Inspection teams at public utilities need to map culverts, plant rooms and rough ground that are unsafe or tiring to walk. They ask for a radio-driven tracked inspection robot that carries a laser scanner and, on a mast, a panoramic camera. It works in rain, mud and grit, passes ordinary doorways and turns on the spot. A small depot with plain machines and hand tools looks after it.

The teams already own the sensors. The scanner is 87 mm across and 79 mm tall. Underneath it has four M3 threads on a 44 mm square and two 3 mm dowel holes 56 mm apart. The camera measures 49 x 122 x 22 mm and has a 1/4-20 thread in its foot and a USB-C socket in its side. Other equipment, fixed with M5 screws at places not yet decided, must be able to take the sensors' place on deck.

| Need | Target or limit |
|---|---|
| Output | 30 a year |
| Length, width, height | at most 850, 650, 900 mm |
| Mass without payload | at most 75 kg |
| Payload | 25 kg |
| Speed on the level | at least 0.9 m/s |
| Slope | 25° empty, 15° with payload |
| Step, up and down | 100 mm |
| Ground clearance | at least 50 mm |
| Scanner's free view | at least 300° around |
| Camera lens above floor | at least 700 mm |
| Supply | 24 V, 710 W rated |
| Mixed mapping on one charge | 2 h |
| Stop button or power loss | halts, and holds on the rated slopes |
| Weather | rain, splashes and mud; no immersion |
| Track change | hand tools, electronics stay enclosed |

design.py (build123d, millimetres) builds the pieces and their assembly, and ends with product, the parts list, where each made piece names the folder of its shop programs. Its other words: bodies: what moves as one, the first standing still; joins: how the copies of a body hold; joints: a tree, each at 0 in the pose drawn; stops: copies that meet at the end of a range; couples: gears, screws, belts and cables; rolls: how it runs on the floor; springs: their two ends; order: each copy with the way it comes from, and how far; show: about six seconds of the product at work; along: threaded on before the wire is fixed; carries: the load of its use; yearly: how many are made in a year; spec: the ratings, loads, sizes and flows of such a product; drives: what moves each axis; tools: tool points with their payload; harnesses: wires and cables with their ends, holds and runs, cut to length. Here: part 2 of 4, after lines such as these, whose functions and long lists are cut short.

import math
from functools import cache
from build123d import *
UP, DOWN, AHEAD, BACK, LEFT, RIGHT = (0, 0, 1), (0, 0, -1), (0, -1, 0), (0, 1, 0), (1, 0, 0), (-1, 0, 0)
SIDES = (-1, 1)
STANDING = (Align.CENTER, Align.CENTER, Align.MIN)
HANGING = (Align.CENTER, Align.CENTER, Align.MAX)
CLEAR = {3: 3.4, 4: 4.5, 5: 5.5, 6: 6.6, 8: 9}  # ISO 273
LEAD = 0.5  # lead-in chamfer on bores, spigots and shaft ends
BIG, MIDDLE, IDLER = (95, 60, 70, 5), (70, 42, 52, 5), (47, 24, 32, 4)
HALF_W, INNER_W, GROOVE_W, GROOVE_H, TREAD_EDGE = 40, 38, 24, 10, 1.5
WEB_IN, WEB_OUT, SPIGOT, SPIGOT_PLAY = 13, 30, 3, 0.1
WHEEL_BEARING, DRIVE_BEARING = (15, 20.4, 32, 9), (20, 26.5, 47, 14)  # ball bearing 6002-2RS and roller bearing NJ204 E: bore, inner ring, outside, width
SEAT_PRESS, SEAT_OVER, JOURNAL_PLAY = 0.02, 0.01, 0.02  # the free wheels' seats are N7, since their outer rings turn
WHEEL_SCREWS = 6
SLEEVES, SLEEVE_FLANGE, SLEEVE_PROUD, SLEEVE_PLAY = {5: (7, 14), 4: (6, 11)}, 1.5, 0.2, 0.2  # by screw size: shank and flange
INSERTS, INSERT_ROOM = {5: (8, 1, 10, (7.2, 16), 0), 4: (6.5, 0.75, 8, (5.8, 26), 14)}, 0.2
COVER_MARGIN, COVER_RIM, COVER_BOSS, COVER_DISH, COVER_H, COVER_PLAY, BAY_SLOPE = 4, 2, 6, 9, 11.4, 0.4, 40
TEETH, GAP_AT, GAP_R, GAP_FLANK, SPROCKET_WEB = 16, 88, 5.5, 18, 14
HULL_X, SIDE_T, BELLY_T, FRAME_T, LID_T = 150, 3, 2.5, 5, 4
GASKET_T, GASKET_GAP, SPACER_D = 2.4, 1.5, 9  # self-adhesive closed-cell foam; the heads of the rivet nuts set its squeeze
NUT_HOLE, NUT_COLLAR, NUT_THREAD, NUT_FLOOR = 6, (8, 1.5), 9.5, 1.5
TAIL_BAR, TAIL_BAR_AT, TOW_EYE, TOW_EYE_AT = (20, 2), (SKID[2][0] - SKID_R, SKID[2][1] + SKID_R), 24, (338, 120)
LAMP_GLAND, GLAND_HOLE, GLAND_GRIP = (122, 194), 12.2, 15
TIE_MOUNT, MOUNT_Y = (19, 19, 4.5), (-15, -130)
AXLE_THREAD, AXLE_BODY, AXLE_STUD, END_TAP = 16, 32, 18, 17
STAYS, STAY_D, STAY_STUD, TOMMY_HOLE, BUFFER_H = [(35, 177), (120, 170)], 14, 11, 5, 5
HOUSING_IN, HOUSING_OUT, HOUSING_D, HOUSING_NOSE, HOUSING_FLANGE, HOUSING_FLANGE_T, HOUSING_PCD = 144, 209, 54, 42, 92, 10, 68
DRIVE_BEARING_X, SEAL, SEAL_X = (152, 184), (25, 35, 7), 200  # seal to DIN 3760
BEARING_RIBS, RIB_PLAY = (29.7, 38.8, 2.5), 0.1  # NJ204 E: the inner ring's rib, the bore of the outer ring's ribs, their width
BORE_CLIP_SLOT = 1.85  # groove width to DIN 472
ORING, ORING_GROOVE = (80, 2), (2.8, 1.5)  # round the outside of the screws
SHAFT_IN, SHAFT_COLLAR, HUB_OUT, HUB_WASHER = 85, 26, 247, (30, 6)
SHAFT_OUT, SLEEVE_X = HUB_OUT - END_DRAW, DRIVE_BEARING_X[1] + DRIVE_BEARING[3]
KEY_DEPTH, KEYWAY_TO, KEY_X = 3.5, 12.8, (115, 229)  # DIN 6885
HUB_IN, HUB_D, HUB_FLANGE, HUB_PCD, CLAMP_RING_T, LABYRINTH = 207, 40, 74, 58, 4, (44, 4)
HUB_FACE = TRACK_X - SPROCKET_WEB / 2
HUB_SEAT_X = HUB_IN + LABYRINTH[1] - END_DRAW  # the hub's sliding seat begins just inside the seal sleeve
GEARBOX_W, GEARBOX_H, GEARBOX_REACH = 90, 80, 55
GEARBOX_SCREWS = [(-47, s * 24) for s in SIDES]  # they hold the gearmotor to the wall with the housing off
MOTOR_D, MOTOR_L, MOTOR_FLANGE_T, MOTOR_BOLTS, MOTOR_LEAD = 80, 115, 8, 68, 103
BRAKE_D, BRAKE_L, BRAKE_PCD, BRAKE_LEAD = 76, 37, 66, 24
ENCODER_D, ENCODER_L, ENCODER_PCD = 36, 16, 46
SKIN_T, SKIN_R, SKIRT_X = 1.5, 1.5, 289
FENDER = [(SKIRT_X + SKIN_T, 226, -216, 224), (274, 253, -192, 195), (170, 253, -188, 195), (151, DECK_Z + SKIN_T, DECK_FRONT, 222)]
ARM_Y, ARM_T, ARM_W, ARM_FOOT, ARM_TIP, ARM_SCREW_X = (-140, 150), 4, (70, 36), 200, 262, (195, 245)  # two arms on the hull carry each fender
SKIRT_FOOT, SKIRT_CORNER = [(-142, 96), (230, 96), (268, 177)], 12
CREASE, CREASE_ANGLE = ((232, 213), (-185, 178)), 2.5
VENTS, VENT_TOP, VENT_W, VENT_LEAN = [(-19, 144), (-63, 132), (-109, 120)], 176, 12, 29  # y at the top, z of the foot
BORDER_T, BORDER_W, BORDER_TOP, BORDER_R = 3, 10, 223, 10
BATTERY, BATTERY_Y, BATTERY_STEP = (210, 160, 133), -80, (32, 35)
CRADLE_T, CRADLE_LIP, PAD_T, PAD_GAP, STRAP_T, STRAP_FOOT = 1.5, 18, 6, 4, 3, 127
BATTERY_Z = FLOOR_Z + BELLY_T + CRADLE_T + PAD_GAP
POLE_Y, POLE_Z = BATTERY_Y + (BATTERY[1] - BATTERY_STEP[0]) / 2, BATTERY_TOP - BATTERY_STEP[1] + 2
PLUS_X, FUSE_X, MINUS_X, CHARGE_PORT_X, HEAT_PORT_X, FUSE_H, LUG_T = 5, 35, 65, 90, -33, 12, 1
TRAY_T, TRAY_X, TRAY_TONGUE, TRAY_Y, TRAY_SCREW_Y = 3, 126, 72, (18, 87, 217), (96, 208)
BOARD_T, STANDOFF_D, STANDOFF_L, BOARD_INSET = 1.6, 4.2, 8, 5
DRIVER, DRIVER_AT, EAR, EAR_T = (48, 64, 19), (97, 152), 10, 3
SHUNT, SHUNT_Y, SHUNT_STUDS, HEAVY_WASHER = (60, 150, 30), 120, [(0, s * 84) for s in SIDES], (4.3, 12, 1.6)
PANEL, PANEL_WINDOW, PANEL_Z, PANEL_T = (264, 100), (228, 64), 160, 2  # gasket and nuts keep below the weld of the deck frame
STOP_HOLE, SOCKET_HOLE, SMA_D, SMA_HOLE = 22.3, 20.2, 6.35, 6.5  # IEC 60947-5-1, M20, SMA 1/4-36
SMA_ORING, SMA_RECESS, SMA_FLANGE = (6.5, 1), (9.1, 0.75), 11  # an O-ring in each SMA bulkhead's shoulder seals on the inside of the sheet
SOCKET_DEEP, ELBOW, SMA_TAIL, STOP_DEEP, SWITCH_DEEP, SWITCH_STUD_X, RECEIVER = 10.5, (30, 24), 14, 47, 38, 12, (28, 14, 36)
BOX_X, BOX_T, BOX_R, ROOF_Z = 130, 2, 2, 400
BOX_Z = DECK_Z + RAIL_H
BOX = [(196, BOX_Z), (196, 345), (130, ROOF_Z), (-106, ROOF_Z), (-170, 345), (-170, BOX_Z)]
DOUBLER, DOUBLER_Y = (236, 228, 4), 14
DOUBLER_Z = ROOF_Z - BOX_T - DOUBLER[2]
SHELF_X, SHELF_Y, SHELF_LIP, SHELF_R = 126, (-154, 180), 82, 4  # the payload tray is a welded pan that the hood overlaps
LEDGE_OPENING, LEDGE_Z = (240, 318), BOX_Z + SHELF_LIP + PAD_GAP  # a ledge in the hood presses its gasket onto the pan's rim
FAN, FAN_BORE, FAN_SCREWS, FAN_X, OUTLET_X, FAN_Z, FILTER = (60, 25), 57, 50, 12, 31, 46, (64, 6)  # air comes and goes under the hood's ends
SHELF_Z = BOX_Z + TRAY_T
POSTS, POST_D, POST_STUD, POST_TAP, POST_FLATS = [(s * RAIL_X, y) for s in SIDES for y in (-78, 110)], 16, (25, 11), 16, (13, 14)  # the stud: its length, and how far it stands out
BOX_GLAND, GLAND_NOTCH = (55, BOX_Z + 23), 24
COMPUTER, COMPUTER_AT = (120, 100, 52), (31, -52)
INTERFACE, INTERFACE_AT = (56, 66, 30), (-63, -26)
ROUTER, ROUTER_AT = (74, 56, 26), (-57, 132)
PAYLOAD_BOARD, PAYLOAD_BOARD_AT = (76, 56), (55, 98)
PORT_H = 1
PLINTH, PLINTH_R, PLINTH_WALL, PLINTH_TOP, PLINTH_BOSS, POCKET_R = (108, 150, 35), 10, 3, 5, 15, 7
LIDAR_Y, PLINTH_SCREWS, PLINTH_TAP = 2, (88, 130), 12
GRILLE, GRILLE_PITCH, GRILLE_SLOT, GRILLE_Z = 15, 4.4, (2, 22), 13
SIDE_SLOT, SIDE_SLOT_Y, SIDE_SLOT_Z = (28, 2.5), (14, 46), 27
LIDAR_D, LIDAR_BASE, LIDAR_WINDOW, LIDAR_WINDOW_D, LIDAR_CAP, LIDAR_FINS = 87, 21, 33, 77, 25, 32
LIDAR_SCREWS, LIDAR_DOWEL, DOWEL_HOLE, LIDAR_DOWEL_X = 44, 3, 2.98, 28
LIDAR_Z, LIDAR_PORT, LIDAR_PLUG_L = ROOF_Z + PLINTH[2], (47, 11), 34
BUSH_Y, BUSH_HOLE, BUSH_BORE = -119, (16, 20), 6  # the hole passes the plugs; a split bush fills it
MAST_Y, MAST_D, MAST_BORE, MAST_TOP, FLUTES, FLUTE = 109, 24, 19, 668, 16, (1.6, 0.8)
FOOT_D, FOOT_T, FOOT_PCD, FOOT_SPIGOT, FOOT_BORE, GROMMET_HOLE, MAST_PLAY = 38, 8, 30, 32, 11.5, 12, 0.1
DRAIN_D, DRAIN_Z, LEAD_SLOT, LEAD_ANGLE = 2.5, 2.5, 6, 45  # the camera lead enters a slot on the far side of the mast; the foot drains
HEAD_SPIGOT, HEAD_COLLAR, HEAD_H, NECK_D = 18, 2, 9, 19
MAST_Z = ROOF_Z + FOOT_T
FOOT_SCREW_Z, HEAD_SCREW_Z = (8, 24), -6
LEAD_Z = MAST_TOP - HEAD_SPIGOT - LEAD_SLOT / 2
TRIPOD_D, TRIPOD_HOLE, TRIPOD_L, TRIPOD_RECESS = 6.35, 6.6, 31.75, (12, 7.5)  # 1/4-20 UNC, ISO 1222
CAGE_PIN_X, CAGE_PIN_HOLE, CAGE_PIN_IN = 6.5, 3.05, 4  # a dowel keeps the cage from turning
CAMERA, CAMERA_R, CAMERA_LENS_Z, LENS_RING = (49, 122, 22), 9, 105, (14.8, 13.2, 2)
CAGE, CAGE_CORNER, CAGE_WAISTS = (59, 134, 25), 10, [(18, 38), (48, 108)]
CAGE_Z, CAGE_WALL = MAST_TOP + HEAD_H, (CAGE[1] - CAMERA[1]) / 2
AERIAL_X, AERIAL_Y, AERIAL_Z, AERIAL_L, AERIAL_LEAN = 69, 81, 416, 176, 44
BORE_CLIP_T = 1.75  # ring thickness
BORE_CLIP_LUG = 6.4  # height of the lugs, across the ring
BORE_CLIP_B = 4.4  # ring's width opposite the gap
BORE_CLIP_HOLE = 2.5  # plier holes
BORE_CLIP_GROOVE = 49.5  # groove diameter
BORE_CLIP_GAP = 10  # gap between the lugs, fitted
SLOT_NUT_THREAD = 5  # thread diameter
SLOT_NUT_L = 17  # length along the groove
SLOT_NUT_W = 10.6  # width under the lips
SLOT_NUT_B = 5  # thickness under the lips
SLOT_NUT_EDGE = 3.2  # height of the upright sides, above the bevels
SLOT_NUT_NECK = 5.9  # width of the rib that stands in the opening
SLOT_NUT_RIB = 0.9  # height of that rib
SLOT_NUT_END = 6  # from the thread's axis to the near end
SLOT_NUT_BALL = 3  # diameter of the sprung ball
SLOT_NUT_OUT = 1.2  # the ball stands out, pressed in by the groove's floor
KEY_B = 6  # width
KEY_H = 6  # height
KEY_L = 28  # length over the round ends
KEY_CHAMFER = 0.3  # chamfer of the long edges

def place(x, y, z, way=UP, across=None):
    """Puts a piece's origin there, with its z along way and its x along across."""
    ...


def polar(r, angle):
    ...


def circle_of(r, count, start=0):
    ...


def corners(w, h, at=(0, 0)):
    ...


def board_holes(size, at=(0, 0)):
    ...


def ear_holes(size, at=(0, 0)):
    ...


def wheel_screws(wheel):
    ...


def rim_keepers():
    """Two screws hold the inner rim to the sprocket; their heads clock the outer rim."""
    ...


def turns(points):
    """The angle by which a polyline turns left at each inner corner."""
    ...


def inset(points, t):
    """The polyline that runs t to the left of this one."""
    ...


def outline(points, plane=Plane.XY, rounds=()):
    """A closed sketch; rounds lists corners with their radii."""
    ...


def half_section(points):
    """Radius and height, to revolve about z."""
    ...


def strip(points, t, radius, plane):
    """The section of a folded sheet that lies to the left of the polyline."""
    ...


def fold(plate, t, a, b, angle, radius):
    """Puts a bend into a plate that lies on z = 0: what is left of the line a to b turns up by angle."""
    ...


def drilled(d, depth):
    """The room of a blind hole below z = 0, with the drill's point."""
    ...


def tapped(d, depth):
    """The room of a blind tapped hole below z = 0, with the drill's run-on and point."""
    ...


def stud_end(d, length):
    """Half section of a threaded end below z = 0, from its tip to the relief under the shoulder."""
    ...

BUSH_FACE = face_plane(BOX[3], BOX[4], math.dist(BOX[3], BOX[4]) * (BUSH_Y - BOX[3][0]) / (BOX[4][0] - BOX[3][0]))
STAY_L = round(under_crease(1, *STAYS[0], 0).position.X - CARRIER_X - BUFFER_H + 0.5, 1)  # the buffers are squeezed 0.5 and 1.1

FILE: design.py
def wheel_cover(wheel):
    """A faceted dish: a raised middle in a flat ring, six screw bays with sloping walls, two grooves and four reliefs."""
    r, _, _, screw = wheel
    with BuildPart() as cover:
        revolve(half_section([(0, 0), (r - COVER_MARGIN, 0), (r - COVER_MARGIN, COVER_RIM), (r - COVER_MARGIN - 2, COVER_RIM), (round(0.6 * r), COVER_DISH), (0, COVER_DISH)]), Axis.Z)
        with BuildSketch(Plane.XY.offset(COVER_DISH)):
            RegularPolygon(round(0.47 * r), 12, rotation=15)
        extrude(amount=COVER_H - COVER_DISH, taper=30)
        with BuildSketch(Plane.XY.offset(COVER_DISH)):
            with PolarLocations(0, WHEEL_SCREWS, 30):
                Polygon((0.55 * r, -0.12 * r), (1.1 * r, -0.38 * r), (1.1 * r, 0.38 * r), (0.55 * r, 0.12 * r), align=None)
        extrude(amount=COVER_RIM + 1 - COVER_DISH, taper=BAY_SLOPE, mode=Mode.SUBTRACT)
        with BuildSketch(Plane.XY.offset(COVER_RIM - 0.6)):
            with PolarLocations(0.69 * r, 2):
                Rectangle(0.34 * r, 0.18 * r)
            with Locations(*[Location(polar(0.77 * r, a), a) for a in (60, 120, 240, 300)]):
                Rectangle(0.16 * r, 0.26 * r)
        extrude(amount=COVER_H, mode=Mode.SUBTRACT)
        with Locations(*wheel_screws(wheel)):
            Cylinder(SLEEVES[screw][0] / 2 + 2, COVER_BOSS - SLEEVE_PROUD, align=STANDING)
            Hole((SLEEVES[screw][0] + SLEEVE_PLAY) / 2)
    return cover.part


def make_large_wheel_cover():
    return wheel_cover(BIG)


def make_middle_wheel_cover():
    return wheel_cover(MIDDLE)


def make_idler_cover():
    return wheel_cover(IDLER)


def cover_sleeve(screw):
    """Bonded into the cover from behind, so that it comes off with it; the screw's head overlaps both. z = 0 is the cover's back."""
    shank, flange, bore = SLEEVES[screw][0] / 2, SLEEVES[screw][1] / 2, CLEAR[screw] / 2
    with BuildPart() as sleeve:
        revolve(half_section([(bore, -SLEEVE_FLANGE), (flange, -SLEEVE_FLANGE), (flange, 0), (shank, 0), (shank, COVER_BOSS - LEAD), (shank - 0.1, COVER_BOSS), (bore, COVER_BOSS)]), Axis.Z)
    return sleeve.part


def make_wheel_sleeve():
    return cover_sleeve(BIG[3])


def make_idler_sleeve():
    return cover_sleeve(IDLER[3])


def gap_flank(radius, length):
    """Foot and head of one flank of a tooth gap whose root has that radius."""
    foot = Vector(GAP_AT, 0) + polar(radius, 90 + GAP_FLANK)
    head = foot + polar(length, GAP_FLANK)
    return (foot.X, foot.Y), (head.X, head.Y)


def make_sprocket():
    recess = BIG[1] + SPIGOT
    half = [(BIG[0], GROOVE_W / 2), (recess + LEAD, GROOVE_W / 2), (recess, GROOVE_W / 2 - LEAD), (recess, SPROCKET_WEB / 2), (HUB_D / 2 + LEAD, SPROCKET_WEB / 2), (HUB_D / 2, SPROCKET_WEB / 2 - LEAD)]
    foot, head = gap_flank(GAP_R, 12)
    with BuildSketch() as gap:
        with BuildLine():
            Polyline((foot[0], -foot[1]), (head[0], -head[1]), head, foot)
            ThreePointArc(foot, (GAP_AT - GAP_R, 0), (foot[0], -foot[1]))
        make_face()
    with BuildPart() as sprocket:
        revolve(half_section(half + [(r, -z) for r, z in half[::-1]]), Axis.Z)
        with BuildSketch():
            with PolarLocations(0, TEETH):
                add(gap.sketch)
        extrude(amount=GROOVE_W, both=True, mode=Mode.SUBTRACT)
        with Locations(*wheel_screws(BIG), *rim_keepers()):
            Hole(CLEAR[5] / 2)
        with Locations(*circle_of(HUB_PCD / 2, 6, 30)):
            Hole(CLEAR[6] / 2)
    return sprocket.part


def make_clamp_ring():
    """Spreads the force of the hub's screws over the nylon web."""
    with BuildPart() as clamp:
        Cylinder(HUB_FLANGE / 2, CLAMP_RING_T, align=STANDING)
        Hole(HUB_D / 2 + 0.5)
        with Locations(*circle_of(HUB_PCD / 2, 6, 30)):
            Hole(CLEAR[6] / 2)
    return clamp.part


def make_sprocket_hub():
    """It slides over its key by hand, 20 H7 on g6, with anti-fretting paste in the bore and dry end faces. The end screw clamps it,
    through seal sleeve and bearing, against the shaft's collar. Its recess runs over the housing's nose as a mud labyrinth."""
    face, end, bore, seat = HUB_FACE - HUB_IN, HUB_OUT - HUB_IN, DRIVE_BEARING[0] / 2, HUB_D / 2 - 0.05
    cup, deep = LABYRINTH[0] / 2, LABYRINTH[1]
    with BuildPart() as hub:
        revolve(half_section([(cup, 0), (HUB_FLANGE / 2 - LEAD, 0), (HUB_FLANGE / 2, LEAD), (HUB_FLANGE / 2, face - LEAD), (HUB_FLANGE / 2 - LEAD, face), (seat, face), (seat, end - 1), (seat - 1, end),
                              (bore + LEAD, end), (bore, end - LEAD), (bore, deep + 0.3), (bore + 0.3, deep), (cup, deep)]), Axis.Z)
        Box(KEYWAY_TO, KEY_B, end, align=(Align.MIN, Align.CENTER, Align.MIN), mode=Mode.SUBTRACT)
        with Locations(*circle_of(HUB_PCD / 2, 6, 30)):
            Hole(6 / 2)
    return hub.part


def make_drive_shaft():
    """z is measured from its inner end."""
    seat, slip = (DRIVE_BEARING[0] + SEAT_OVER) / 2, (DRIVE_BEARING[0] - JOURNAL_PLAY) / 2  # k5 under bearings and seal sleeve, g6 in gearbox and hub
    inner, outer = (x - SHAFT_IN for x in DRIVE_BEARING_X)
    w, hub, end = DRIVE_BEARING[3], HUB_SEAT_X - SHAFT_IN, SHAFT_OUT - SHAFT_IN
    with BuildPart() as shaft:
        revolve(half_section([(0, 0), (slip - 1, 0), (slip, 2), (slip, inner - 1), (seat, inner - 1), (seat, inner + w), (SHAFT_COLLAR / 2, inner + w), (SHAFT_COLLAR / 2, outer), (seat, outer),
                              (seat, hub), (slip, hub), (slip, end - 1), (slip - LEAD, end), (0, end)]), Axis.Z)
        with BuildSketch(Plane.YZ.offset(DRIVE_BEARING[0] / 2 - KEY_DEPTH)):
            with Locations(*[(0, x - SHAFT_IN) for x in KEY_X]):
                SlotOverall(KEY_L, KEY_B, rotation=90)
        extrude(amount=KEY_B, mode=Mode.SUBTRACT)
        with Locations((0, 0, end)):
            add(tapped(6, END_TAP), mode=Mode.SUBTRACT)
    return shaft.part


def make_seal_sleeve():
    """The hub's shoulder and the seal's hardened land; its outer end leads into the lip."""
    bore, r, end = DRIVE_BEARING[0] / 2, SEAL[0] / 2, HUB_IN + LABYRINTH[1] - SLEEVE_X
    with BuildPart() as sleeve:
        revolve(half_section([(bore + 0.3, 0), (r, 0), (r, end - 1.5), (r - LEAD, end), (bore, end), (bore, 0.3)]), Axis.Z)
    return sleeve.part


def make_hub_washer():
    with BuildPart() as washer:
        add(ring(CLEAR[6], *HUB_WASHER))
        chamfer(washer.edges().filter_by(GeomType.CIRCLE).group_by(SortBy.RADIUS)[-1], LEAD)
    return washer.part


def make_drive_housing():
    """z = 0 lies on the hull's side. Its spigot passes the wall and centres the gearbox."""
    start, end, r, bore = HOUSING_IN - HULL_X, HOUSING_OUT - HULL_X, HOUSING_D / 2, DRIVE_BEARING[2] / 2
    clip, shoulder, lip = DRIVE_BEARING_X[0] - HULL_X, DRIVE_BEARING_X[1] + DRIVE_BEARING[3] - HULL_X, SEAL_X + SEAL[2] - HULL_X
    pilot, flange = r - 0.02, HOUSING_FLANGE / 2
    with BuildPart() as housing:
        revolve(half_section([(bore + 1, start), (pilot - LEAD, start), (pilot, start + LEAD), (pilot, 0), (flange - LEAD, 0), (flange, LEAD), (flange, HOUSING_FLANGE_T - LEAD),
                              (flange - LEAD, HOUSING_FLANGE_T), (r + 1, HOUSING_FLANGE_T), (r, HOUSING_FLANGE_T + 1), (r, end - 6), (r - 1, end - 5), (HOUSING_NOSE / 2, end - 5), (HOUSING_NOSE / 2, end),
                              (SEAL[1] / 2 - 4, end), (SEAL[1] / 2 - 4, lip), (SEAL[1] / 2, lip), (SEAL[1] / 2, shoulder + 2), (SEAL[1] / 2 + 0.7, shoulder), (bore, shoulder),
                              (bore, clip), (BORE_CLIP_GROOVE / 2, clip), (BORE_CLIP_GROOVE / 2, clip - BORE_CLIP_SLOT), (bore, clip - BORE_CLIP_SLOT), (bore, start + 1)]), Axis.Z)
        with BuildSketch():
            Circle((sum(ORING) + ORING_GROOVE[0]) / 2)
            Circle((sum(ORING) - ORING_GROOVE[0]) / 2, mode=Mode.SUBTRACT)
        extrude(amount=ORING_GROOVE[1], mode=Mode.SUBTRACT)
        with Locations(*circle_of(HOUSING_PCD / 2, 4, 45)):
            Hole(CLEAR[6] / 2)
    return housing.part


# ---------------------------------------------------------------- Skirts

def fender_bends():
    """For each corner of the fender: its height on the unfolded skirt and its angle; then the height of the free edge."""
    section = [(FENDER[0][0], 0)] + [row[:2] for row in FENDER]
    angles = turns(section)
    setbacks = [0] + [(SKIN_R + SKIN_T * (a > 0)) * math.tan(math.radians(abs(a) / 2)) for a in angles] + [0]
    legs = [math.dist(a, b) - m - n for a, b, m, n in zip(section, section[1:], setbacks, setbacks[1:])]
    return [sum(legs[:k + 1]) for k in range(len(legs))], angles


def skirt_edge():
    top = fender_bends()[0][0]
    return [(FENDER[0][2], top), *SKIRT_FOOT, (FENDER[0][3], top)]


@cache
def make_left_skirt():
    heights, angles = fender_bends()
    rear = [(row[3], v) for row, v in zip(FENDER[1:], heights[1:])]
    front = [(row[2], v) for row, v in zip(FENDER[1:], heights[1:])]
    lean, half = math.tan(math.radians(VENT_LEAN)), VENT_W / 2 / math.cos(math.radians(VENT_LEAN))
    across, rise = polar(VENT_W / 2, VENT_LEAN)  # a vent's top is level, its foot square
    top_edge = FENDER[1][0] - (SKIN_R + SKIN_T) * math.tan(math.radians(angles[1] / 2))
    with BuildPart() as blank:
        extrude(outline(skirt_edge() + rear + front[::-1], rounds=[(p, SKIRT_CORNER) for p in SKIRT_FOOT]), SKIN_T)
        for y, foot in VENTS:
            low = y + (VENT_TOP - foot) * lean
            vent = [(low - across, foot - rise), (low + across, foot + rise), (y + half, VENT_TOP), (y - half, VENT_TOP)]
            extrude(outline(vent, rounds=[(p, 3) for p in vent]), SKIN_T, mode=Mode.SUBTRACT)
        with Locations(*[(y, heights[1] + top_edge - x) for x in ARM_SCREW_X for y in ARM_Y]):
            Hole(CLEAR[5] / 2 + 0.25)
    skirt = fold(blank.part, SKIN_T, *CREASE, -CREASE_ANGLE, SKIN_R)
    for v, angle in list(zip(heights, angles))[::-1]:
        skirt = fold(skirt, SKIN_T, (0, v), (1, v), -angle, SKIN_R)
    return skirt


def make_right_skirt():
    with BuildPart() as skirt:
        mirror(make_left_skirt(), Plane.XY)
    return skirt.part


def make_left_border():
    edge = skirt_edge()
    inside = inset(edge, BORDER_W)
    ends = [(a[0] + (b[0] - a[0]) * (BORDER_TOP - a[1]) / (b[1] - a[1]), BORDER_TOP) for a, b in (edge[:2], edge[-2:], inside[-2:], inside[:2])]
    rounds = [(p, SKIRT_CORNER) for p in SKIRT_FOOT] + [(p, BORDER_R) for p in inside[1:-1]]
    with BuildPart() as blank:
        extrude(outline([ends[0], *SKIRT_FOOT, ends[1], ends[2], *inside[-2:0:-1], ends[3]], rounds=rounds), BORDER_T)
    return fold(blank.part, BORDER_T, *CREASE, -CREASE_ANGLE, SKIN_R + SKIN_T)


def make_right_border():
    with BuildPart() as border:
        mirror(make_left_border(), Plane.XY)
    return border.part


def make_fender_arm():
    """Welded to the hull's side; it follows the fender's underside over the track."""
    _, top, low = inset([row[:2] for row in FENDER[1:]], SKIN_T)
    knee = low[1] + (HULL_X - low[0]) * (top[1] - low[1]) / (top[0] - low[0])
    half = [(HULL_X, ARM_W[0] / 2), (ARM_SCREW_X[0], ARM_W[0] / 2), (ARM_TIP, ARM_W[1] / 2)]
    plan = half + [(x, -y) for x, y in half[::-1]]
    with BuildPart() as arm:
        extrude(strip([(ARM_TIP, top[1]), top, (HULL_X, knee), (HULL_X, ARM_FOOT)], ARM_T, ARM_T, Plane.XZ), ARM_W[0] / 2, both=True)
        extrude(outline(plan, rounds=[(p, 6) for p in plan[2:4]]), FENDER[1][1], mode=Mode.INTERSECT)
        with Locations(*[(x, 0, top[1]) for x in ARM_SCREW_X]):
            Hole(5 / 2)
    return arm.part


def make_skirt_stay():
    with BuildPart() as stay:
        revolve(half_section([*stud_end(8, STAY_STUD), (STAY_D / 2, 0), (STAY_D / 2, STAY_L - 3), (STAY_D / 2 - 1.5, STAY_L), (0, STAY_L)]), Axis.Z)
        with Locations(place(0, 0, STAY_L - STAY_D, LEFT)):
            Hole(TOMMY_HOLE / 2)
    return stay.part


# ---------------------------------------------------------------- Sensor box

def roof_holes():
    """The holes that pass both roof and doubler, with their diameters."""
    return [(POSTS + corners(*PLINTH_SCREWS, (0, LIDAR_Y)), CLEAR[5]), ([(x, MAST_Y + y) for x, y in circle_of(FOOT_PCD / 2, 4, 45)], CLEAR[4]), ([(0, MAST_Y)], GROMMET_HOLE)]


def make_box_shell():
    """Ends, chamfers and roof in one folded strip."""
    with BuildPart() as shell:
        extrude(strip(BOX, BOX_T, BOX_R, Plane.YZ), BOX_X - BOX_T, both=True)
        for spots, d in roof_holes() + [([(s * AERIAL_X, AERIAL_Y) for s in SIDES], SMA_HOLE)]:
            with Locations(*[(x, y, ROOF_Z) for x, y in spots]):
                Hole(d / 2, BOX_T)
        with BuildSketch(BUSH_FACE):
            SlotOverall(BUSH_HOLE[1], BUSH_HOLE[0], rotation=90)
        extrude(amount=-BOX_T, mode=Mode.SUBTRACT)
        with BuildSketch(Plane.XZ.offset(-BOX[0][0])):
            with Locations((BOX_GLAND[0], BOX_Z)):
                SlotCenterToCenter(2 * (BOX_GLAND[1] - BOX_Z), GLAND_NOTCH, rotation=90)
        extrude(amount=BOX_T, mode=Mode.SUBTRACT)
    return shell.part


def make_box_side():
    with BuildPart() as side:
        extrude(outline(BOX, rounds=[(p, BOX_R + BOX_T) for p in BOX[1:-1]]), BOX_T)
    return side.part


def make_roof_doubler():
    with BuildPart() as doubler:
        with BuildSketch():
            with Locations((0, DOUBLER_Y)):
                RectangleRounded(*DOUBLER[:2], 8)
            with GridLocations(78, 0, 3, 1):
                RectangleRounded(56, 100, 10, mode=Mode.SUBTRACT)
        extrude(amount=DOUBLER[2])
        for spots, d in roof_holes() + [([(s * AERIAL_X, AERIAL_Y) for s in SIDES], 16)]:
            with Locations(*spots):
                Hole(d / 2)
    return doubler.part


def unit_screws():
    return ear_holes(COMPUTER, COMPUTER_AT) + ear_holes(INTERFACE, INTERFACE_AT) + ear_holes(ROUTER, ROUTER_AT)


def pan_section():
    front, rear = SHELF_Y
    return [(front, SHELF_LIP), (front, 0), (rear, 0), (rear, SHELF_LIP)]


def fan_screws():
    return corners(FAN_SCREWS, FAN_SCREWS, (FAN_X, FAN_Z))

def make_payload_tray():
    """Floor and ends of the pan: fan and gland behind, air outlet in front."""
    front, rear = SHELF_Y
    with BuildPart() as tray:
        extrude(strip(pan_section(), TRAY_T, SHELF_R, Plane.YZ), SHELF_X - BOX_T, both=True)
        for spots, d in ((POSTS, CLEAR[5]), (unit_screws(), 3), (board_holes(PAYLOAD_BOARD, PAYLOAD_BOARD_AT), STANDOFF_D)):
            with Locations(*spots):
                Hole(d / 2)
        for y, spots, d in ((rear, [(BOX_GLAND[0], BOX_GLAND[1] - BOX_Z)], GLAND_HOLE), (rear, [(FAN_X, FAN_Z)], FAN_BORE), (rear, fan_screws(), 4), (front, [(OUTLET_X, FAN_Z)], FAN_BORE)):
            with Locations(*[place(x, y, z, BACK) for x, z in spots]):
                Hole(d / 2, TRAY_T)
    return tray.part


def make_tray_side():
    with BuildPart() as side:
        extrude(outline(pan_section(), rounds=[(p, SHELF_R + TRAY_T) for p in pan_section()[1:3]]), BOX_T)
    return side.part


def ledge(t, ends):
    with BuildPart() as frame:
        with BuildSketch():
            with Locations((0, sum(ends) / 2)):
                RectangleRounded(2 * (BOX_X - BOX_T) - 0.3, ends[1] - ends[0] - 0.3, 1)
            with Locations((0, sum(SHELF_Y) / 2)):
                RectangleRounded(*LEDGE_OPENING, 4, mode=Mode.SUBTRACT)
        extrude(amount=t)
    return frame.part


def make_box_ledge():
    return ledge(BOX_T, (BOX[-1][0] + BOX_T, BOX[0][0] - BOX_T))


def make_box_gasket():
    return ledge(PAD_T, (SHELF_Y[0] - 4, SHELF_Y[1] + 4))


def make_roof_post():
    """A steel stud, set in its foot with thread locker, draws the payload tray onto a slot nut; its head carries the roof."""
    top, (flats, deep) = DOUBLER_Z - SHELF_Z, POST_FLATS
    with BuildPart() as post:
        revolve(half_section([(0, 0), (POST_D / 2 - LEAD, 0), (POST_D / 2, LEAD), (POST_D / 2, top - LEAD), (POST_D / 2 - LEAD, top), (0, top)]), Axis.Z)
        with Locations(*[(s * (flats + POST_D) / 2, 0, top) for s in SIDES]):
            Box(POST_D, POST_D, deep, align=HANGING, mode=Mode.SUBTRACT)
        with Locations(Pos(0, 0, top), place(0, 0, 0, DOWN)):
            add(tapped(5, POST_TAP), mode=Mode.SUBTRACT)
    return post.part


def plinth_pocket():
    w, h = PLINTH[0] - 2 * PLINTH_WALL, PLINTH[1] - 2 * PLINTH_WALL
    with BuildSketch() as pocket:
        Rectangle(w, h - 2 * PLINTH_BOSS)
        Rectangle(w - 2 * PLINTH_BOSS, h)
        fillet(pocket.vertices(), POCKET_R)
    return pocket.sketch


def make_plinth():
    """The lidar's heat sink: hollow, with a grille in front and slots at the sides."""
    w, h, top = PLINTH
    with BuildPart() as plinth:
        with BuildSketch():
            RectangleRounded(w, h, PLINTH_R)
        extrude(amount=top)
        chamfer(plinth.edges().group_by(Axis.Z)[-1], LEAD)
        extrude(plinth_pocket(), top - PLINTH_TOP, mode=Mode.SUBTRACT)
        with BuildSketch(Plane.XZ.offset(h / 2)):
            with Locations((0, GRILLE_Z)), GridLocations(GRILLE_PITCH, 0, GRILLE, 1):
                SlotOverall(GRILLE_SLOT[1], GRILLE_SLOT[0], rotation=90)
        extrude(amount=-PLINTH_WALL - 1, mode=Mode.SUBTRACT)
        for s in SIDES:
            with BuildSketch(Plane.YZ.offset(s * w / 2)):
                with Locations(*[(y, SIDE_SLOT_Z) for y in SIDE_SLOT_Y]):
                    SlotOverall(*SIDE_SLOT)
            extrude(amount=-s * (PLINTH_WALL + 1), mode=Mode.SUBTRACT)
        with Locations(*[place(x, y, 0, DOWN) for x, y in corners(*PLINTH_SCREWS)]):
            add(tapped(5, PLINTH_TAP), mode=Mode.SUBTRACT)
        with Locations(*corners(LIDAR_SCREWS, LIDAR_SCREWS)):
            Hole(CLEAR[3] / 2)
        with Locations((-LIDAR_DOWEL_X, 0), (LIDAR_DOWEL_X, 0)):
            Hole(DOWEL_HOLE / 2)
    return plinth.part


def bush_half(keep):
    """Two halves close round the lidar's cable and lie flush in the box's chamfer; the bore stands plumb."""
    plumb = BUSH_FACE.to_local_coords(BUSH_FACE.origin + Vector(UP))
    with BuildPart() as bush:
        with BuildSketch():
            SlotOverall(BUSH_HOLE[1] - 0.3, BUSH_HOLE[0] - 0.3, rotation=90)
        extrude(amount=-BOX_T)
        with BuildSketch(Plane.XY.offset(-BOX_T)):
            SlotOverall(BUSH_HOLE[1] + 8, BUSH_HOLE[0] + 8, rotation=90)
        extrude(amount=-2)
        with Locations(place(0, 0, -1, tuple(plumb))):
            Hole(BUSH_BORE / 2)
        split(bisect_by=Plane.YZ, keep=keep)
    return bush.part


def make_cable_bush():
    return bush_half(Keep.BOTTOM)


def make_cable_bush_cap():
    return bush_half(Keep.TOP)


def mast_section():
    with BuildSketch() as section:
        Circle(MAST_D / 2)
        Circle(MAST_BORE / 2, mode=Mode.SUBTRACT)
        with PolarLocations(MAST_D / 2 + FLUTE[0] - FLUTE[1], FLUTES, 180 / FLUTES):
            Circle(FLUTE[0], mode=Mode.SUBTRACT)
    return section.sketch


def mast_screws():
    return [*FOOT_SCREW_Z, MAST_TOP - MAST_Z + HEAD_SCREW_Z]


def make_mast():
    """The slot for the camera lead faces +x, and is open at the top so that no plug has to pass it."""
    with BuildPart() as mast:
        extrude(mast_section(), MAST_TOP - MAST_Z)
        with Locations(*[Rot(0, 0, -LEAD_ANGLE) * place(0, MAST_D / 2, z, BACK) for z in mast_screws()]):
            Hole(CLEAR[3] / 2, 5)
        with BuildSketch(Plane.YZ):
            with Locations((0, MAST_TOP - MAST_Z)):
                SlotCenterToCenter(2 * (MAST_TOP - LEAD_Z), LEAD_SLOT, rotation=90)
        extrude(amount=MAST_D, mode=Mode.SUBTRACT)
    return mast.part


def make_mast_foot():
    r, top = (MAST_BORE - MAST_PLAY) / 2, FOOT_T + FOOT_SPIGOT
    with BuildPart() as foot:
        revolve(half_section([(FOOT_BORE / 2, 0), (FOOT_D / 2, 0), (FOOT_D / 2, FOOT_T - 1), (FOOT_D / 2 - 1, FOOT_T), (r, FOOT_T), (r, top - 1), (r - 1, top), (FOOT_BORE / 2, top)]), Axis.Z)
        with Locations(*circle_of(FOOT_PCD / 2, 4, 45)):
            Hole(4 / 2)
        with Locations(*[place(0, r, FOOT_T + z, BACK) for z in FOOT_SCREW_Z]):
            Hole(3 / 2, r)
        with Locations(place(0, FOOT_D / 2, DRAIN_Z, BACK)):
            Hole(DRAIN_D / 2, FOOT_D / 2)
    return foot.part


def make_mast_head():
    r = (MAST_BORE - MAST_PLAY) / 2
    with BuildPart() as head:
        revolve(half_section([(TRIPOD_HOLE / 2, -HEAD_SPIGOT), (r - LEAD, -HEAD_SPIGOT), (r, LEAD - HEAD_SPIGOT), (r, 0), (MAST_D / 2, 0), (MAST_D / 2, HEAD_COLLAR),
                              (NECK_D / 2, HEAD_COLLAR + 1), (NECK_D / 2, HEAD_H), (TRIPOD_HOLE / 2, HEAD_H)]), Axis.Z)
        with Locations((0, 0, -HEAD_SPIGOT)):
            Hole(TRIPOD_RECESS[0] / 2, TRIPOD_RECESS[1])
        with Locations((CAGE_PIN_X, 0, HEAD_H)):
            add(drilled(CAGE_PIN_HOLE, CAGE_PIN_IN), mode=Mode.SUBTRACT)
        with Locations(place(0, r, HEAD_SCREW_Z, BACK)):
            Hole(3 / 2, r)
    return head.part


def make_camera_cage():
    w, h, deep = CAGE
    with BuildPart() as cage:
        with BuildSketch(Plane.XZ) as ring:
            Rectangle(w, h, align=(Align.CENTER, Align.MIN))
            chamfer(ring.vertices(), CAGE_CORNER)
            for low, high in CAGE_WAISTS:
                for s in SIDES:
                    add(outline([(s * w / 2, low), (s * w / 2, high), (s * (w / 2 - 2), high - 2), (s * (w / 2 - 2), low + 2)]), mode=Mode.SUBTRACT)
        extrude(amount=deep / 2, both=True)
        chamfer(cage.edges().group_by(Axis.Y)[0] + cage.edges().group_by(Axis.Y)[-1], 0.8)
        with BuildSketch(Plane.XZ):
            with Locations((0, CAGE_WALL)):
                RectangleRounded(CAMERA[0] + 0.6, CAMERA[1] + 0.5, CAMERA_R, align=(Align.CENTER, Align.MIN))
        extrude(amount=deep, both=True, mode=Mode.SUBTRACT)
        with BuildSketch(Plane.YZ):
            for low, high in CAGE_WAISTS:
                with Locations((0, (low + high) / 2)):
                    RectangleRounded(deep - 11, high - low - 5, 2)
        extrude(amount=w, both=True, mode=Mode.SUBTRACT)
        Hole(TRIPOD_HOLE / 2 + 0.1, CAGE_WALL)
        with Locations((CAGE_PIN_X, 0)):
            Hole(LIDAR_DOWEL / 2 + 0.1, CAGE_WALL)
    return cage.part


# ---------------------------------------------------------------- Standard parts

def screw(d, length, head, key):
    """head: its half section; key: the hexagon socket across flats."""
    top, point = head[-1][1], min(0.12 * d, 0.6)
    with BuildPart() as part:
        revolve(half_section([(0, -length), (d / 2 - point, -length), (d / 2, point - length), *head, (0, top)]), Axis.Z)
        with BuildSketch(Plane.XY.offset(top)):
            RegularPolygon(key / 2, 6, major_radius=False)
        extrude(amount=-0.45 * d, mode=Mode.SUBTRACT)
    return part.part


def cap_screw(d, length):
    head, key = {3: (5.5, 2.5), 4: (7, 3), 5: (8.5, 4), 6: (10, 5), TRIPOD_D: (9.5, 4.76), 8: (13, 6)}[d]
    return screw(d, length, [(d / 2, 0), (head / 2, 0), (head / 2, 0.9 * d), (0.45 * head, d)], key)


def button_screw(d, length):
    head, key = {3: (5.7, 2), 4: (7.6, 2.5), 5: (9.5, 3), 6: (10.5, 4)}[d]
    return screw(d, length, [(d / 2, 0), (head / 2, 0), (head / 2, 0.1 * d), (0.41 * head, 0.34 * d), (0.25 * head, 0.55 * d)], key)


def low_screw(length):
    return screw(5, length, [(2.5, 0), (4.5, 0), (4.5, 1), (4, 1.5)], 3)


def sunk_screw(d, length):
    return screw(d, length, [(d / 2, -0.62 * d), (1.12 * d, 0)], {4: 2.5, 8: 5}[d])


def hexagon(flats, height, bore=0):
    with BuildPart() as part:
        with BuildSketch():
            RegularPolygon(flats / 2, 6, major_radius=False)
        extrude(amount=height)
        if bore:
            Hole(bore / 2)
    return part.part


def set_screw(d, length):
    return screw(d, length, [(d / 2, 0)], d / 2)


def ring(bore, outside, height):
    with BuildPart() as part:
        Cylinder(outside / 2, height, align=STANDING)
        if bore:
            Hole(bore / 2)
    return part.part


def inner_ring(bearing):
    return ring(bearing[0], bearing[1], bearing[3])


def outer_ring(bearing):
    with BuildPart() as part:
        add(ring(bearing[1] + 0.6, bearing[2], bearing[3]))
        chamfer(part.edges().filter_by(GeomType.CIRCLE).group_by(SortBy.RADIUS)[-1], 0.3)
    return part.part


def ribbed_inner_ring():
    """z = 0 lies on the shaft's collar. The ribs of the two bearings face it, and locate the shaft one way each."""
    bore, raceway, _, w = DRIVE_BEARING
    with BuildPart() as part:
        add(ring(bore, raceway, w))
        add(ring(bore, BEARING_RIBS[0], BEARING_RIBS[2] - RIB_PLAY))
    return part.part


def ribbed_outer_ring():
    with BuildPart() as part:
        add(outer_ring(DRIVE_BEARING))
        with Locations((0, 0, 0), (0, 0, DRIVE_BEARING[3] - BEARING_RIBS[2])):
            Cylinder(BEARING_RIBS[1] / 2, BEARING_RIBS[2], align=STANDING, mode=Mode.SUBTRACT)
    return part.part


def make_housing_circlip():
    outer = BORE_CLIP_GROOVE / 2  # it presses on the groove's floor
    reach, across = outer - BORE_CLIP_LUG + BORE_CLIP_HOLE, BORE_CLIP_GAP / 2 + BORE_CLIP_HOLE  # a plier hole from the middle of the ring, and of the gap
    turn = math.asin(across / reach)
    with BuildPart() as ring:
        with BuildSketch() as flat:
            Circle(outer + BORE_CLIP_B)
            with Locations((0, -0.2 * BORE_CLIP_B)):
                Circle(outer - 0.8 * BORE_CLIP_B, mode=Mode.SUBTRACT)  # off centre: the ring thins towards its lugs
            with Locations(Location((0, 0, 0), (0, 0, math.degrees(turn)))):
                with Locations((-BORE_CLIP_GAP / 4, -outer)):
                    Rectangle(2 * BORE_CLIP_HOLE + BORE_CLIP_GAP / 2, 2 * BORE_CLIP_LUG)
            mirror(about=Plane.YZ)
            Circle(outer, mode=Mode.INTERSECT)
            Rectangle(BORE_CLIP_GAP, 2 * outer, align=(Align.CENTER, Align.MAX), mode=Mode.SUBTRACT)
            fillet(flat.vertices(), 0.2 * BORE_CLIP_B)
            with Locations(*[(side * across, -reach * math.cos(turn)) for side in (-1, 1)]):
                Circle(BORE_CLIP_HOLE / 2, mode=Mode.SUBTRACT)  # for the pliers
        extrude(amount=BORE_CLIP_T)
    return ring.part


def make_slot_nut():
    low = SLOT_NUT_W / 2 - (SLOT_NUT_B - SLOT_NUT_EDGE)  # half the width of the underside, between 45 degree bevels
    with BuildPart() as nut:
        with BuildSketch(Plane.YZ.offset(-SLOT_NUT_END)):
            with BuildLine():
                Polyline((-SLOT_NUT_W / 2, 0), (-SLOT_NUT_W / 2, -SLOT_NUT_EDGE), (-low, -SLOT_NUT_B), (low, -SLOT_NUT_B), (SLOT_NUT_W / 2, -SLOT_NUT_EDGE), (SLOT_NUT_W / 2, 0),
                         (SLOT_NUT_NECK / 2, 0), (SLOT_NUT_NECK / 2, SLOT_NUT_RIB), (-SLOT_NUT_NECK / 2, SLOT_NUT_RIB), (-SLOT_NUT_NECK / 2, 0), close=True)
            make_face()
        extrude(amount=SLOT_NUT_L)
        with Locations((SLOT_NUT_L - SLOT_NUT_END - SLOT_NUT_BALL / 2 - 0.6, 0, SLOT_NUT_BALL / 2 - SLOT_NUT_B - SLOT_NUT_OUT)):
            Sphere(SLOT_NUT_BALL / 2)  # the sprung ball, which presses on the groove's floor
        Cylinder(SLOT_NUT_THREAD / 2, 4 * SLOT_NUT_B, mode=Mode.SUBTRACT)
    return nut.part


def make_key():
    with BuildPart() as key:
        with BuildSketch():
            SlotOverall(KEY_L, KEY_B)
        extrude(amount=KEY_H)
        chamfer(key.faces().sort_by(Axis.Z)[0].edges() + key.faces().sort_by(Axis.Z)[-1].edges(), KEY_CHAMFER)
    return key.part


def lip_seal(size):
    bore, outside, w = size[0] / 2, size[1] / 2, size[2]
    with BuildPart() as seal:
        revolve(half_section([(bore + 1, 0), (bore + 2.5, 0), (bore + 2.5, w - 2), (outside - 1.5, w - 2), (outside - 1.5, 0), (outside, 0), (outside, w - LEAD), (outside - LEAD, w),
                              (bore, w), (bore, w - 1), (bore + 1, w / 2), (bore, 2), (bore, 1)]), Axis.Z)
    return seal.part


def o_ring(size):
    with BuildPart() as seal:
        Torus(sum(size) / 2, size[1] / 2)
    return seal.part


def make_weld_stud():
    with BuildPart() as stud:
        Cylinder(5.5 / 2, 1, align=STANDING)
        Cylinder(4 / 2, 25, align=STANDING)
    return stud.part


def blind_nut(sheet):
    """A closed-end rivet nut as set in a sheet so thick, with its head on z = 0: its thin neck has folded to a collar behind the sheet."""
    r, collar, start = NUT_HOLE / 2, NUT_COLLAR[0] / 2, sheet + NUT_COLLAR[1]
    floor = start + NUT_THREAD
    with BuildPart() as nut:
        revolve(half_section([(0, -floor), (2, -floor), (2, -start), (r - 0.6, -start), (r - 0.6, GASKET_GAP), (SPACER_D / 2, GASKET_GAP), (SPACER_D / 2, 0), (r, 0),
                              (r, -sheet), (collar, -sheet), (collar, -start), (r, -start), (r, -floor - NUT_FLOOR), (0, -floor - NUT_FLOOR)]), Axis.Z)
    return nut.part


def threaded_insert(screw):
    """As it sits below the face at z = 0, with its cutting slot."""
    outside, _, length, _, sunk = INSERTS[screw]
    with BuildPart() as insert:
        with Locations((0, 0, -sunk - length)):
            add(ring(screw, outside, length))
            Box(outside, 1, length / 4, align=STANDING, mode=Mode.SUBTRACT)
    return insert.part


def make_tie_mount():
    w, h, top = TIE_MOUNT
    with BuildPart() as mount:
        Box(w, h, 1.5, align=STANDING)
        Box(8, 5, top, align=STANDING)
        with Locations((0, 0, 1.5)):
            Box(4, 5, 1.6, align=STANDING, mode=Mode.SUBTRACT)
    return mount.part


def make_membrane_vent():
    with BuildPart() as vent:
        add(hexagon(17, 2.5))
        Cylinder(8, 6, align=STANDING)
        Cylinder(6, 9, align=HANGING)
        Cylinder(3, 9, align=HANGING, mode=Mode.SUBTRACT)
    return vent.part


def make_tube_plug():
    head, shank = TAIL_BAR[0] / 2, TAIL_BAR[0] / 2 - TAIL_BAR[1] + 0.05
    with BuildPart() as plug:
        revolve(half_section([(0, 0), (shank - 2, 0), (shank - 2, -11), (shank - 1, -11), (shank, -9), (shank, 0), (head, 0), (head, 2), (head - 2, 4), (0, 4)]), Axis.Z)
    return plug.part


def sleeve_grommet(hole, top, cable):
    r, wall, squeeze = hole / 2, hole / 6, hole / 30
    with BuildPart() as grommet:
        revolve(half_section([(cable / 2, -2), (r + wall, -2), (r + wall, 0), (r + squeeze, 0), (r + squeeze, top), (cable / 2, top)]), Axis.Z)
    return grommet.part


def gland(cable):
    """M12 x 1.5, tightened on that cable."""
    with BuildPart() as part:
        revolve(half_section([(4, -8), (6, -8), (6, 6), (7.5, 6), (7.5, 17), (5, 21), (cable / 2, 21), (cable / 2, 9), (4, 8)]), Axis.Z)
        add(hexagon(15, 5, 8))
    return part.part


# ---------------------------------------------------------------- Bought drive units

def gearbox_gears(play=0):
    """Hollow output shaft with its crown wheel, and the input shaft with its pinion."""
    with BuildPart() as output:
        revolve(half_section([(0, -78 - play), (17 + play, -78 - play), (17 + play, -31 - play), (34 + play, -31 - play), (34 + play, -21 + play), (17 + play, -21 + play), (17 + play, -5 + play), (0, -5 + play)]), Axis.Z)
    with BuildPart() as pinion:
        revolve(half_section([(0, -36 - play), (8 + play, -36 - play), (13 + play, -24), (13 + play, -20 + play), (10 + play, -20 + play), (10 + play, -4 + play), (0, -4 + play)]), Axis.Z)
    return output.part, pinion.part


def make_gearbox():
    """z = 0 bolts to the hull's wall; the motor flange faces -x."""
    flange = place(-GEARBOX_REACH, 0, -GEARBOX_W / 2, RIGHT)
    output, pinion = gearbox_gears(0.1)
    with BuildPart() as case:
        with Locations(((GEARBOX_H / 2 - GEARBOX_REACH) / 2, 0)):
            Box(GEARBOX_REACH + GEARBOX_H / 2, GEARBOX_H, GEARBOX_W, align=HANGING)
        fillet(case.edges().filter_by(Axis.Z).group_by(Axis.X)[-1], 14)
        Hole(HOUSING_D / 2, 3.5)
        Hole(15, 6)
        add(output, mode=Mode.SUBTRACT)
        with Locations(*circle_of(HOUSING_PCD / 2, 4, 45), *GEARBOX_SCREWS):
            Hole(6 / 2, 15)
        with Locations(flange):
            Hole(25, 3.5)
            Hole(9, 5)
            add(pinion, mode=Mode.SUBTRACT)
            with Locations(*corners(MOTOR_BOLTS, MOTOR_BOLTS)):
                Hole(5 / 2, 12)
    return case.part


def make_gearbox_output():
    with BuildPart() as output:
        add(gearbox_gears()[0])
        Hole(DRIVE_BEARING[0] / 2)
        Box(KEYWAY_TO, KEY_B, GEARBOX_W, align=(Align.MIN, Align.CENTER, Align.MAX), mode=Mode.SUBTRACT)
    return output.part


def make_gearbox_input():
    with BuildPart() as pinion:
        add(gearbox_gears()[1])
        Hole(11 / 2, 24)
        Box(7.3, 4, 24, align=(Align.MIN, Align.CENTER, Align.MAX), mode=Mode.SUBTRACT)
    return pinion.part


def make_motor():
    """Can, magnets and end shields; z runs from the flange to the brush end."""
    r = MOTOR_D / 2
    with BuildPart() as motor:
        with BuildSketch():
            RectangleRounded(MOTOR_D, MOTOR_D, 5)
            Circle(20, mode=Mode.SUBTRACT)
        extrude(amount=MOTOR_FLANGE_T)
        revolve(half_section([(5.55, -3), (24.98, -3), (24.98, 0), (r - 1, 0), (r - 1, MOTOR_L - 24), (r, MOTOR_L - 24), (r, MOTOR_L), (5.05, MOTOR_L), (5.05, MOTOR_L - 10),
                              (26, MOTOR_L - 10), (26, 10), (5.55, 10)]), Axis.Z)
        with Locations(*corners(MOTOR_BOLTS, MOTOR_BOLTS)):
            Hole(CLEAR[5] / 2)
        with Locations(*[(x, y, MOTOR_L) for x, y in circle_of(BRAKE_PCD / 2, 3, 30)]):
            Hole(4 / 2, 11)
    return motor.part


def make_motor_rotor():
    """Armature, commutator and both keyed shaft ends."""
    brake, end = MOTOR_L + 20, MOTOR_L + BRAKE_L + 10
    with BuildPart() as rotor:
        revolve(half_section([(0, -23), (5.49, -23), (5.49, 10.1), (8, 10.1), (8, 14), (25, 20), (25, 80), (12, 87), (12, 101), (8, 101), (8, MOTOR_L - 10.1), (4.99, MOTOR_L - 10.1),
                              (4.99, brake), (4, brake), (4, end), (0, end)]), Axis.Z)
        with Locations((3.5, 0, -13)):
            Box(7, 4, 16)
        with Locations((3.1, 0, MOTOR_L + 12)):
            Box(6.2, 3, 12)
    return rotor.part


def make_brake():
    """Friction flange, spacer sleeves, armature plate and coil body."""
    with BuildPart() as brake:
        Cylinder(BRAKE_D / 2, 5, align=STANDING)
        with Locations((0, 0, BRAKE_L)):
            Cylinder(BRAKE_D / 2, BRAKE_L - 10.7, align=HANGING)
        with Locations(*circle_of(BRAKE_PCD / 2, 3, 30)):
            Cylinder(3.5, BRAKE_L, align=STANDING)
            Hole(4.3 / 2)
        Hole(9.5)
        with Locations(*[(x, y, BRAKE_L) for x, y in circle_of(ENCODER_PCD / 2, 2)]):
            Hole(3 / 2, 7)
    return brake.part


def make_brake_disc():
    with BuildPart() as disc:
        revolve(half_section([(5, 5.25), (28.5, 5.25), (28.5, 10.45), (9, 10.45), (9, 19), (5, 19)]), Axis.Z)
        Box(6.4, 3, BRAKE_L, align=(Align.MIN, Align.CENTER, Align.MIN), mode=Mode.SUBTRACT)
    return disc.part


def make_encoder():
    with BuildPart() as encoder:
        with BuildSketch():
            SlotCenterToCenter(ENCODER_PCD, 9)
        extrude(amount=2)
        Cylinder(ENCODER_D / 2, ENCODER_L, align=STANDING)
        Hole(10.5, ENCODER_L - 4)
        with Locations(*circle_of(ENCODER_PCD / 2, 2)):
            Hole(CLEAR[3] / 2)
    return encoder.part


# ---------------------------------------------------------------- Bought electrics

def make_battery():
    w, h, top = BATTERY
    with BuildPart() as battery:
        Box(w, h, top, align=STANDING)
        fillet(battery.edges().filter_by(Axis.Z), 6)
        with Locations((0, h / 2, top)):
            Box(w, 2 * BATTERY_STEP[0], 2 * BATTERY_STEP[1], mode=Mode.SUBTRACT)
        with Locations(*[(x, POLE_Y - BATTERY_Y, POLE_Z - BATTERY_Z) for x in (PLUS_X, MINUS_X)]):
            Cylinder(8, 2, align=HANGING)
            Cylinder(3, 11, align=STANDING)
        with Locations(*[(x, POLE_Y - BATTERY_Y, POLE_Z - BATTERY_Z) for x in (CHARGE_PORT_X, HEAT_PORT_X)]):
            Box(13, 8, 2, align=HANGING)
    return battery.part


def make_main_fuse():
    """A cube fuse on a bar that bolts to the battery's pole."""
    reach = FUSE_X - PLUS_X
    with BuildPart() as fuse:
        with Locations((reach / 2, 0)):
            Box(reach + 18, 18, 3, align=STANDING)
        Hole(CLEAR[6] / 2)
        with Locations((reach, 0)):
            Box(20, 20, FUSE_H, align=STANDING)
            Cylinder(3, FUSE_H + 9, align=STANDING)
    return fuse.part


def cased_unit(size, fins=0, ports=()):
    """An electronic unit with a mounting ear at each end. ports: place, width and height of each socket's rim."""
    w, h, top = size
    with BuildPart() as unit:
        Box(w, h, top, align=STANDING)
        fillet(unit.edges().filter_by(Axis.Y).group_by(Axis.Z)[-1], 2)
        Box(w, h + 2 * EAR, EAR_T, align=STANDING)
        if fins:
            with Locations((0, 0, top)), GridLocations((w - 8) / fins, 0, fins, 1):
                Box(4, h, top / 4, align=HANGING, mode=Mode.SUBTRACT)
        for at, way, wide, high in ports:
            with Locations(place(*at, way)):
                Box(wide, high, PORT_H, align=STANDING)
        with Locations(*ear_holes(size)):
            Hole(CLEAR[3] / 2)
    return unit.part


def make_shunt_regulator():
    """Chopper and braking resistor in one aluminium case, which sheds its heat into the hull's floor."""
    w, h, top = SHUNT
    with BuildPart() as unit:
        Box(w, h, top, align=STANDING)
        fillet(unit.edges().filter_by(Axis.Y).group_by(Axis.Z)[-1], 3)
        Box(w, h + 4 * EAR, EAR_T, align=STANDING)
        with Locations(*SHUNT_STUDS):
            Hole(6 / 2)  # passes the weld stud's flange
    return unit.part


def make_fan():
    """Frame, struts and motor; the impeller's blades are left off"""
    side, deep = FAN
    with BuildPart() as fan:
        with BuildSketch():
            RectangleRounded(side, side, 4)
            Circle(FAN_BORE / 2, mode=Mode.SUBTRACT)
        extrude(amount=deep)
        Cylinder(14, deep - 2, align=STANDING)
        with PolarLocations(0, 2, 0, 180):
            Box(side - 1, 3, 3, align=STANDING)
        with Locations(*corners(FAN_SCREWS, FAN_SCREWS)):
            Hole(CLEAR[4] / 2)
    return fan.part


def make_air_filter():
    """A mat in a self-adhesive frame."""
    side, deep = FILTER
    with BuildPart() as mat:
        with BuildSketch():
            RectangleRounded(side, side, 4)
        extrude(amount=deep)
        with Locations((0, 0, 0), (0, 0, deep)):
            Hole(FAN_BORE / 2, 1)
        with Locations(*corners(FAN_SCREWS, FAN_SCREWS)):
            Hole(CLEAR[4] / 2)
    return mat.part


def panel_body(collar, rise, deep):
    """A body for a 22 mm panel hole; z = 0 is the panel's face."""
    with BuildPart() as body:
        Cylinder(collar / 2, rise, align=STANDING)
        chamfer(body.edges().sort_by(Axis.Z)[-1], 1)
        Cylinder(11, deep, align=HANGING)
        with Locations((0, 0, -17.5)):
            add(ring(21, 24, 1.7), mode=Mode.SUBTRACT)
    return body.part


def make_stop_body():
    with BuildPart() as body:
        add(panel_body(29.5, 11, 20))
        with Locations((0, 0, 11)):
            Hole(8.05, 12)
    return body.part


def make_stop_head():
    with BuildPart() as head:
        revolve(half_section([(0, 4), (8, 4), (8, 20), (20, 26), (20, 34), (14, 38), (0, 39)]), Axis.Z)
    return head.part


def contact_block(w, h, deep):
    """Clips over the tail of a 22 mm body."""
    with BuildPart() as block:
        with Locations((0, 0, -14)):
            Box(w, h, deep - 14, align=HANGING)
            Hole(11, 6)
        with Locations(*[(s * 11.6, 0, -16.65) for s in SIDES]):
            Box(2, 4, 1.5)
        with Locations(*[(s * 13, 0, -14) for s in SIDES]):
            Box(1.6, 18, 8, align=HANGING, mode=Mode.SUBTRACT)
    return block.part


def make_switch_body():
    with BuildPart() as body:
        add(panel_body(40, 6, 20))
        with Locations((0, 0, 6)):
            Hole(4.05, 20)
        Cylinder(7.1, 3.2, mode=Mode.SUBTRACT)
    return body.part


def make_switch_knob():
    with BuildPart() as knob:
        with Locations((0, 0, 6)):
            Cylinder(15, 5, align=STANDING)
            Box(9, 36, 20, align=STANDING)
            Cylinder(4, 19.9, align=HANGING)
        Cylinder(7, 3)
        fillet(knob.edges().filter_by(Axis.X).group_by(Axis.Z)[-1], 5)
    return knob.part


def make_switch_contacts():
    with BuildPart() as contacts:
        add(contact_block(44, 34, SWITCH_DEEP))
        with Locations(*[(s * SWITCH_STUD_X, 0, -SWITCH_DEEP) for s in SIDES]):
            Cylinder(3, 9, align=HANGING)
    return contacts.part


def make_panel_socket():
    """Pushed in from behind."""
    with BuildPart() as socket:
        revolve(half_section([(0, -SOCKET_DEEP), (10, -SOCKET_DEEP), (10, -4.5), (12, -4.5), (12, -PANEL_T), (10, -PANEL_T), (10, 11), (8.5, 11), (8.5, -1), (0, -1)]), Axis.Z)
    return socket.part


def make_payload_plug():
    with BuildPart() as plug:
        revolve(half_section([(0, -1), (8.35, -1), (8.35, 11), (10, 11), (10, 3), (11.75, 3), (11.75, 15), (10.5, 15), (10.5, 31), (8, 34), (0, 34)]), Axis.Z)
        with Locations(place(0, 0, ELBOW[1], AHEAD)):
            Cylinder(6.5, ELBOW[0], align=STANDING)
    return plug.part


def make_socket_cap():
    with BuildPart() as cap:
        revolve(half_section([(0, 11), (10, 11), (10, 3), (11.75, 3), (11.75, 13), (10.75, 14), (0, 14)]), Axis.Z)
    return cap.part


def make_receiver():
    with BuildPart() as receiver:
        with Locations((0, 0, -PANEL_T)):
            Box(*RECEIVER, align=HANGING)
            Cylinder(SMA_D / 2, 10, align=STANDING)
        with Locations((0, 0, -PANEL_T - SMA_RECESS[1])):
            add(ring(SMA_D, *SMA_RECESS), mode=Mode.SUBTRACT)
    return receiver.part


def make_stub_aerial():
    with BuildPart() as aerial:
        revolve(half_section([(0, 8), (SMA_D / 2, 8), (SMA_D / 2, 3), (4.5, 3), (4.5, 14), (3.5, 36), (2, 38), (0, 38)]), Axis.Z)
    return aerial.part


def make_aerial_socket():
    with BuildPart() as socket:
        with Locations((0, 0, -BOX_T - 2)):
            add(hexagon(SMA_FLANGE, 2))
            Cylinder(2.2, SMA_TAIL - BOX_T - 2, align=HANGING)
            Cylinder(SMA_D / 2, BOX_T + 9, align=STANDING)
        with Locations((0, 0, -BOX_T - SMA_RECESS[1])):
            add(ring(SMA_D, *SMA_RECESS), mode=Mode.SUBTRACT)
    return socket.part


def make_aerial_base():
    """The origin is the hinge."""
    foot = ROOF_Z + 2.5 - AERIAL_Z
    with BuildPart() as base:
        revolve(half_section([(0, foot + 4.5), (SMA_D / 2, foot + 4.5), (SMA_D / 2, foot), (5, foot), (5, -6.5), (0, -6.5)]), Axis.Z)
        with BuildSketch(Plane.YZ):
            Circle(4.5)
            Rectangle(8, 7, align=(Align.CENTER, Align.MAX))
            Circle(1.5, mode=Mode.SUBTRACT)
        extrude(amount=2.5, both=True)
    return base.part


def make_aerial_whip():
    with BuildPart() as whip:
        revolve(half_section([(0, -5), (3.5, -5), (6, -2), (6, 100), (3.2, 126), (2.4, AERIAL_L - 1.5), (1.2, AERIAL_L), (0, AERIAL_L)]), Axis.Z)
        Box(5, 14, 10.4, mode=Mode.SUBTRACT)
        Cylinder(1.5, 8, rotation=(0, 90, 0))
    return whip.part


def make_lidar_base():
    r, (reach, port) = LIDAR_D / 2, LIDAR_PORT
    with BuildPart() as base:
        revolve(half_section([(0, 0), (r, 0), (r, 12), (r - 2, 18), (r - 4.5, LIDAR_BASE), (0, LIDAR_BASE)]), Axis.Z)
        with BuildSketch(Plane.XY.offset(3)):  # round-bottomed flutes between the fins
            with PolarLocations(r, LIDAR_FINS):
                SlotOverall(8, 4.5)
        extrude(amount=LIDAR_BASE, mode=Mode.SUBTRACT)
        with Locations(place(0, -reach, port, AHEAD)):
            Cylinder(7.5, 12, align=HANGING)
            Hole(5, 6)
        with Locations((0, 0, LIDAR_BASE)):
            Hole(5.05, 10)
        with Locations(*corners(LIDAR_SCREWS, LIDAR_SCREWS)):
            Hole(3 / 2, 7)
        with Locations((-LIDAR_DOWEL_X, 0), (LIDAR_DOWEL_X, 0)):
            Hole(LIDAR_DOWEL / 2 + 0.03, 4)
    return base.part


def make_lidar_cap():
    r = LIDAR_D / 2
    with BuildPart() as cap:
        revolve(half_section([(0, 0), (r - 3.5, 0), (r - 3.5, 3), (r, 8), (r, LIDAR_CAP - 2), (r - 2, LIDAR_CAP), (0, LIDAR_CAP)]), Axis.Z)
        with BuildSketch(Plane.XY.offset(9)):
            with PolarLocations(0, LIDAR_FINS):
                Polygon((18, -0.8), (r + 1, -3.2), (r + 1, 3.2), (18, 0.8), align=None)
        extrude(amount=LIDAR_CAP, mode=Mode.SUBTRACT)
        with Locations((0, 0, 4)), PolarLocations(r, LIDAR_FINS):
            Box(8, 2.4, 3, align=STANDING, mode=Mode.SUBTRACT)  # a ring of notches under the fins
    return cap.part


def make_lidar_rotor():
    """The optical head, with its sending and receiving lenses."""
    with BuildPart() as rotor:
        revolve(half_section([(0, -9.9), (5, -9.9), (5, 1), (32, 1), (32, LIDAR_WINDOW - 2), (5, LIDAR_WINDOW - 2), (5, LIDAR_WINDOW - 0.1), (0, LIDAR_WINDOW - 0.1)]), Axis.Z)
        with Locations(*[place(s * 12, -32, LIDAR_WINDOW / 2, AHEAD) for s in SIDES]):
            Hole(10, 12)
    return rotor.part


def make_lidar_plug():
    with BuildPart() as plug:
        revolve(half_section([(0, -6), (5, -6), (5, 0), (6, 0), (6, 10.5), (6.8, 10.5), (6.8, 12), (6.2, 12), (7, 13), (7, 28), (5, LIDAR_PLUG_L), (0, LIDAR_PLUG_L)]), Axis.Z)
    return plug.part
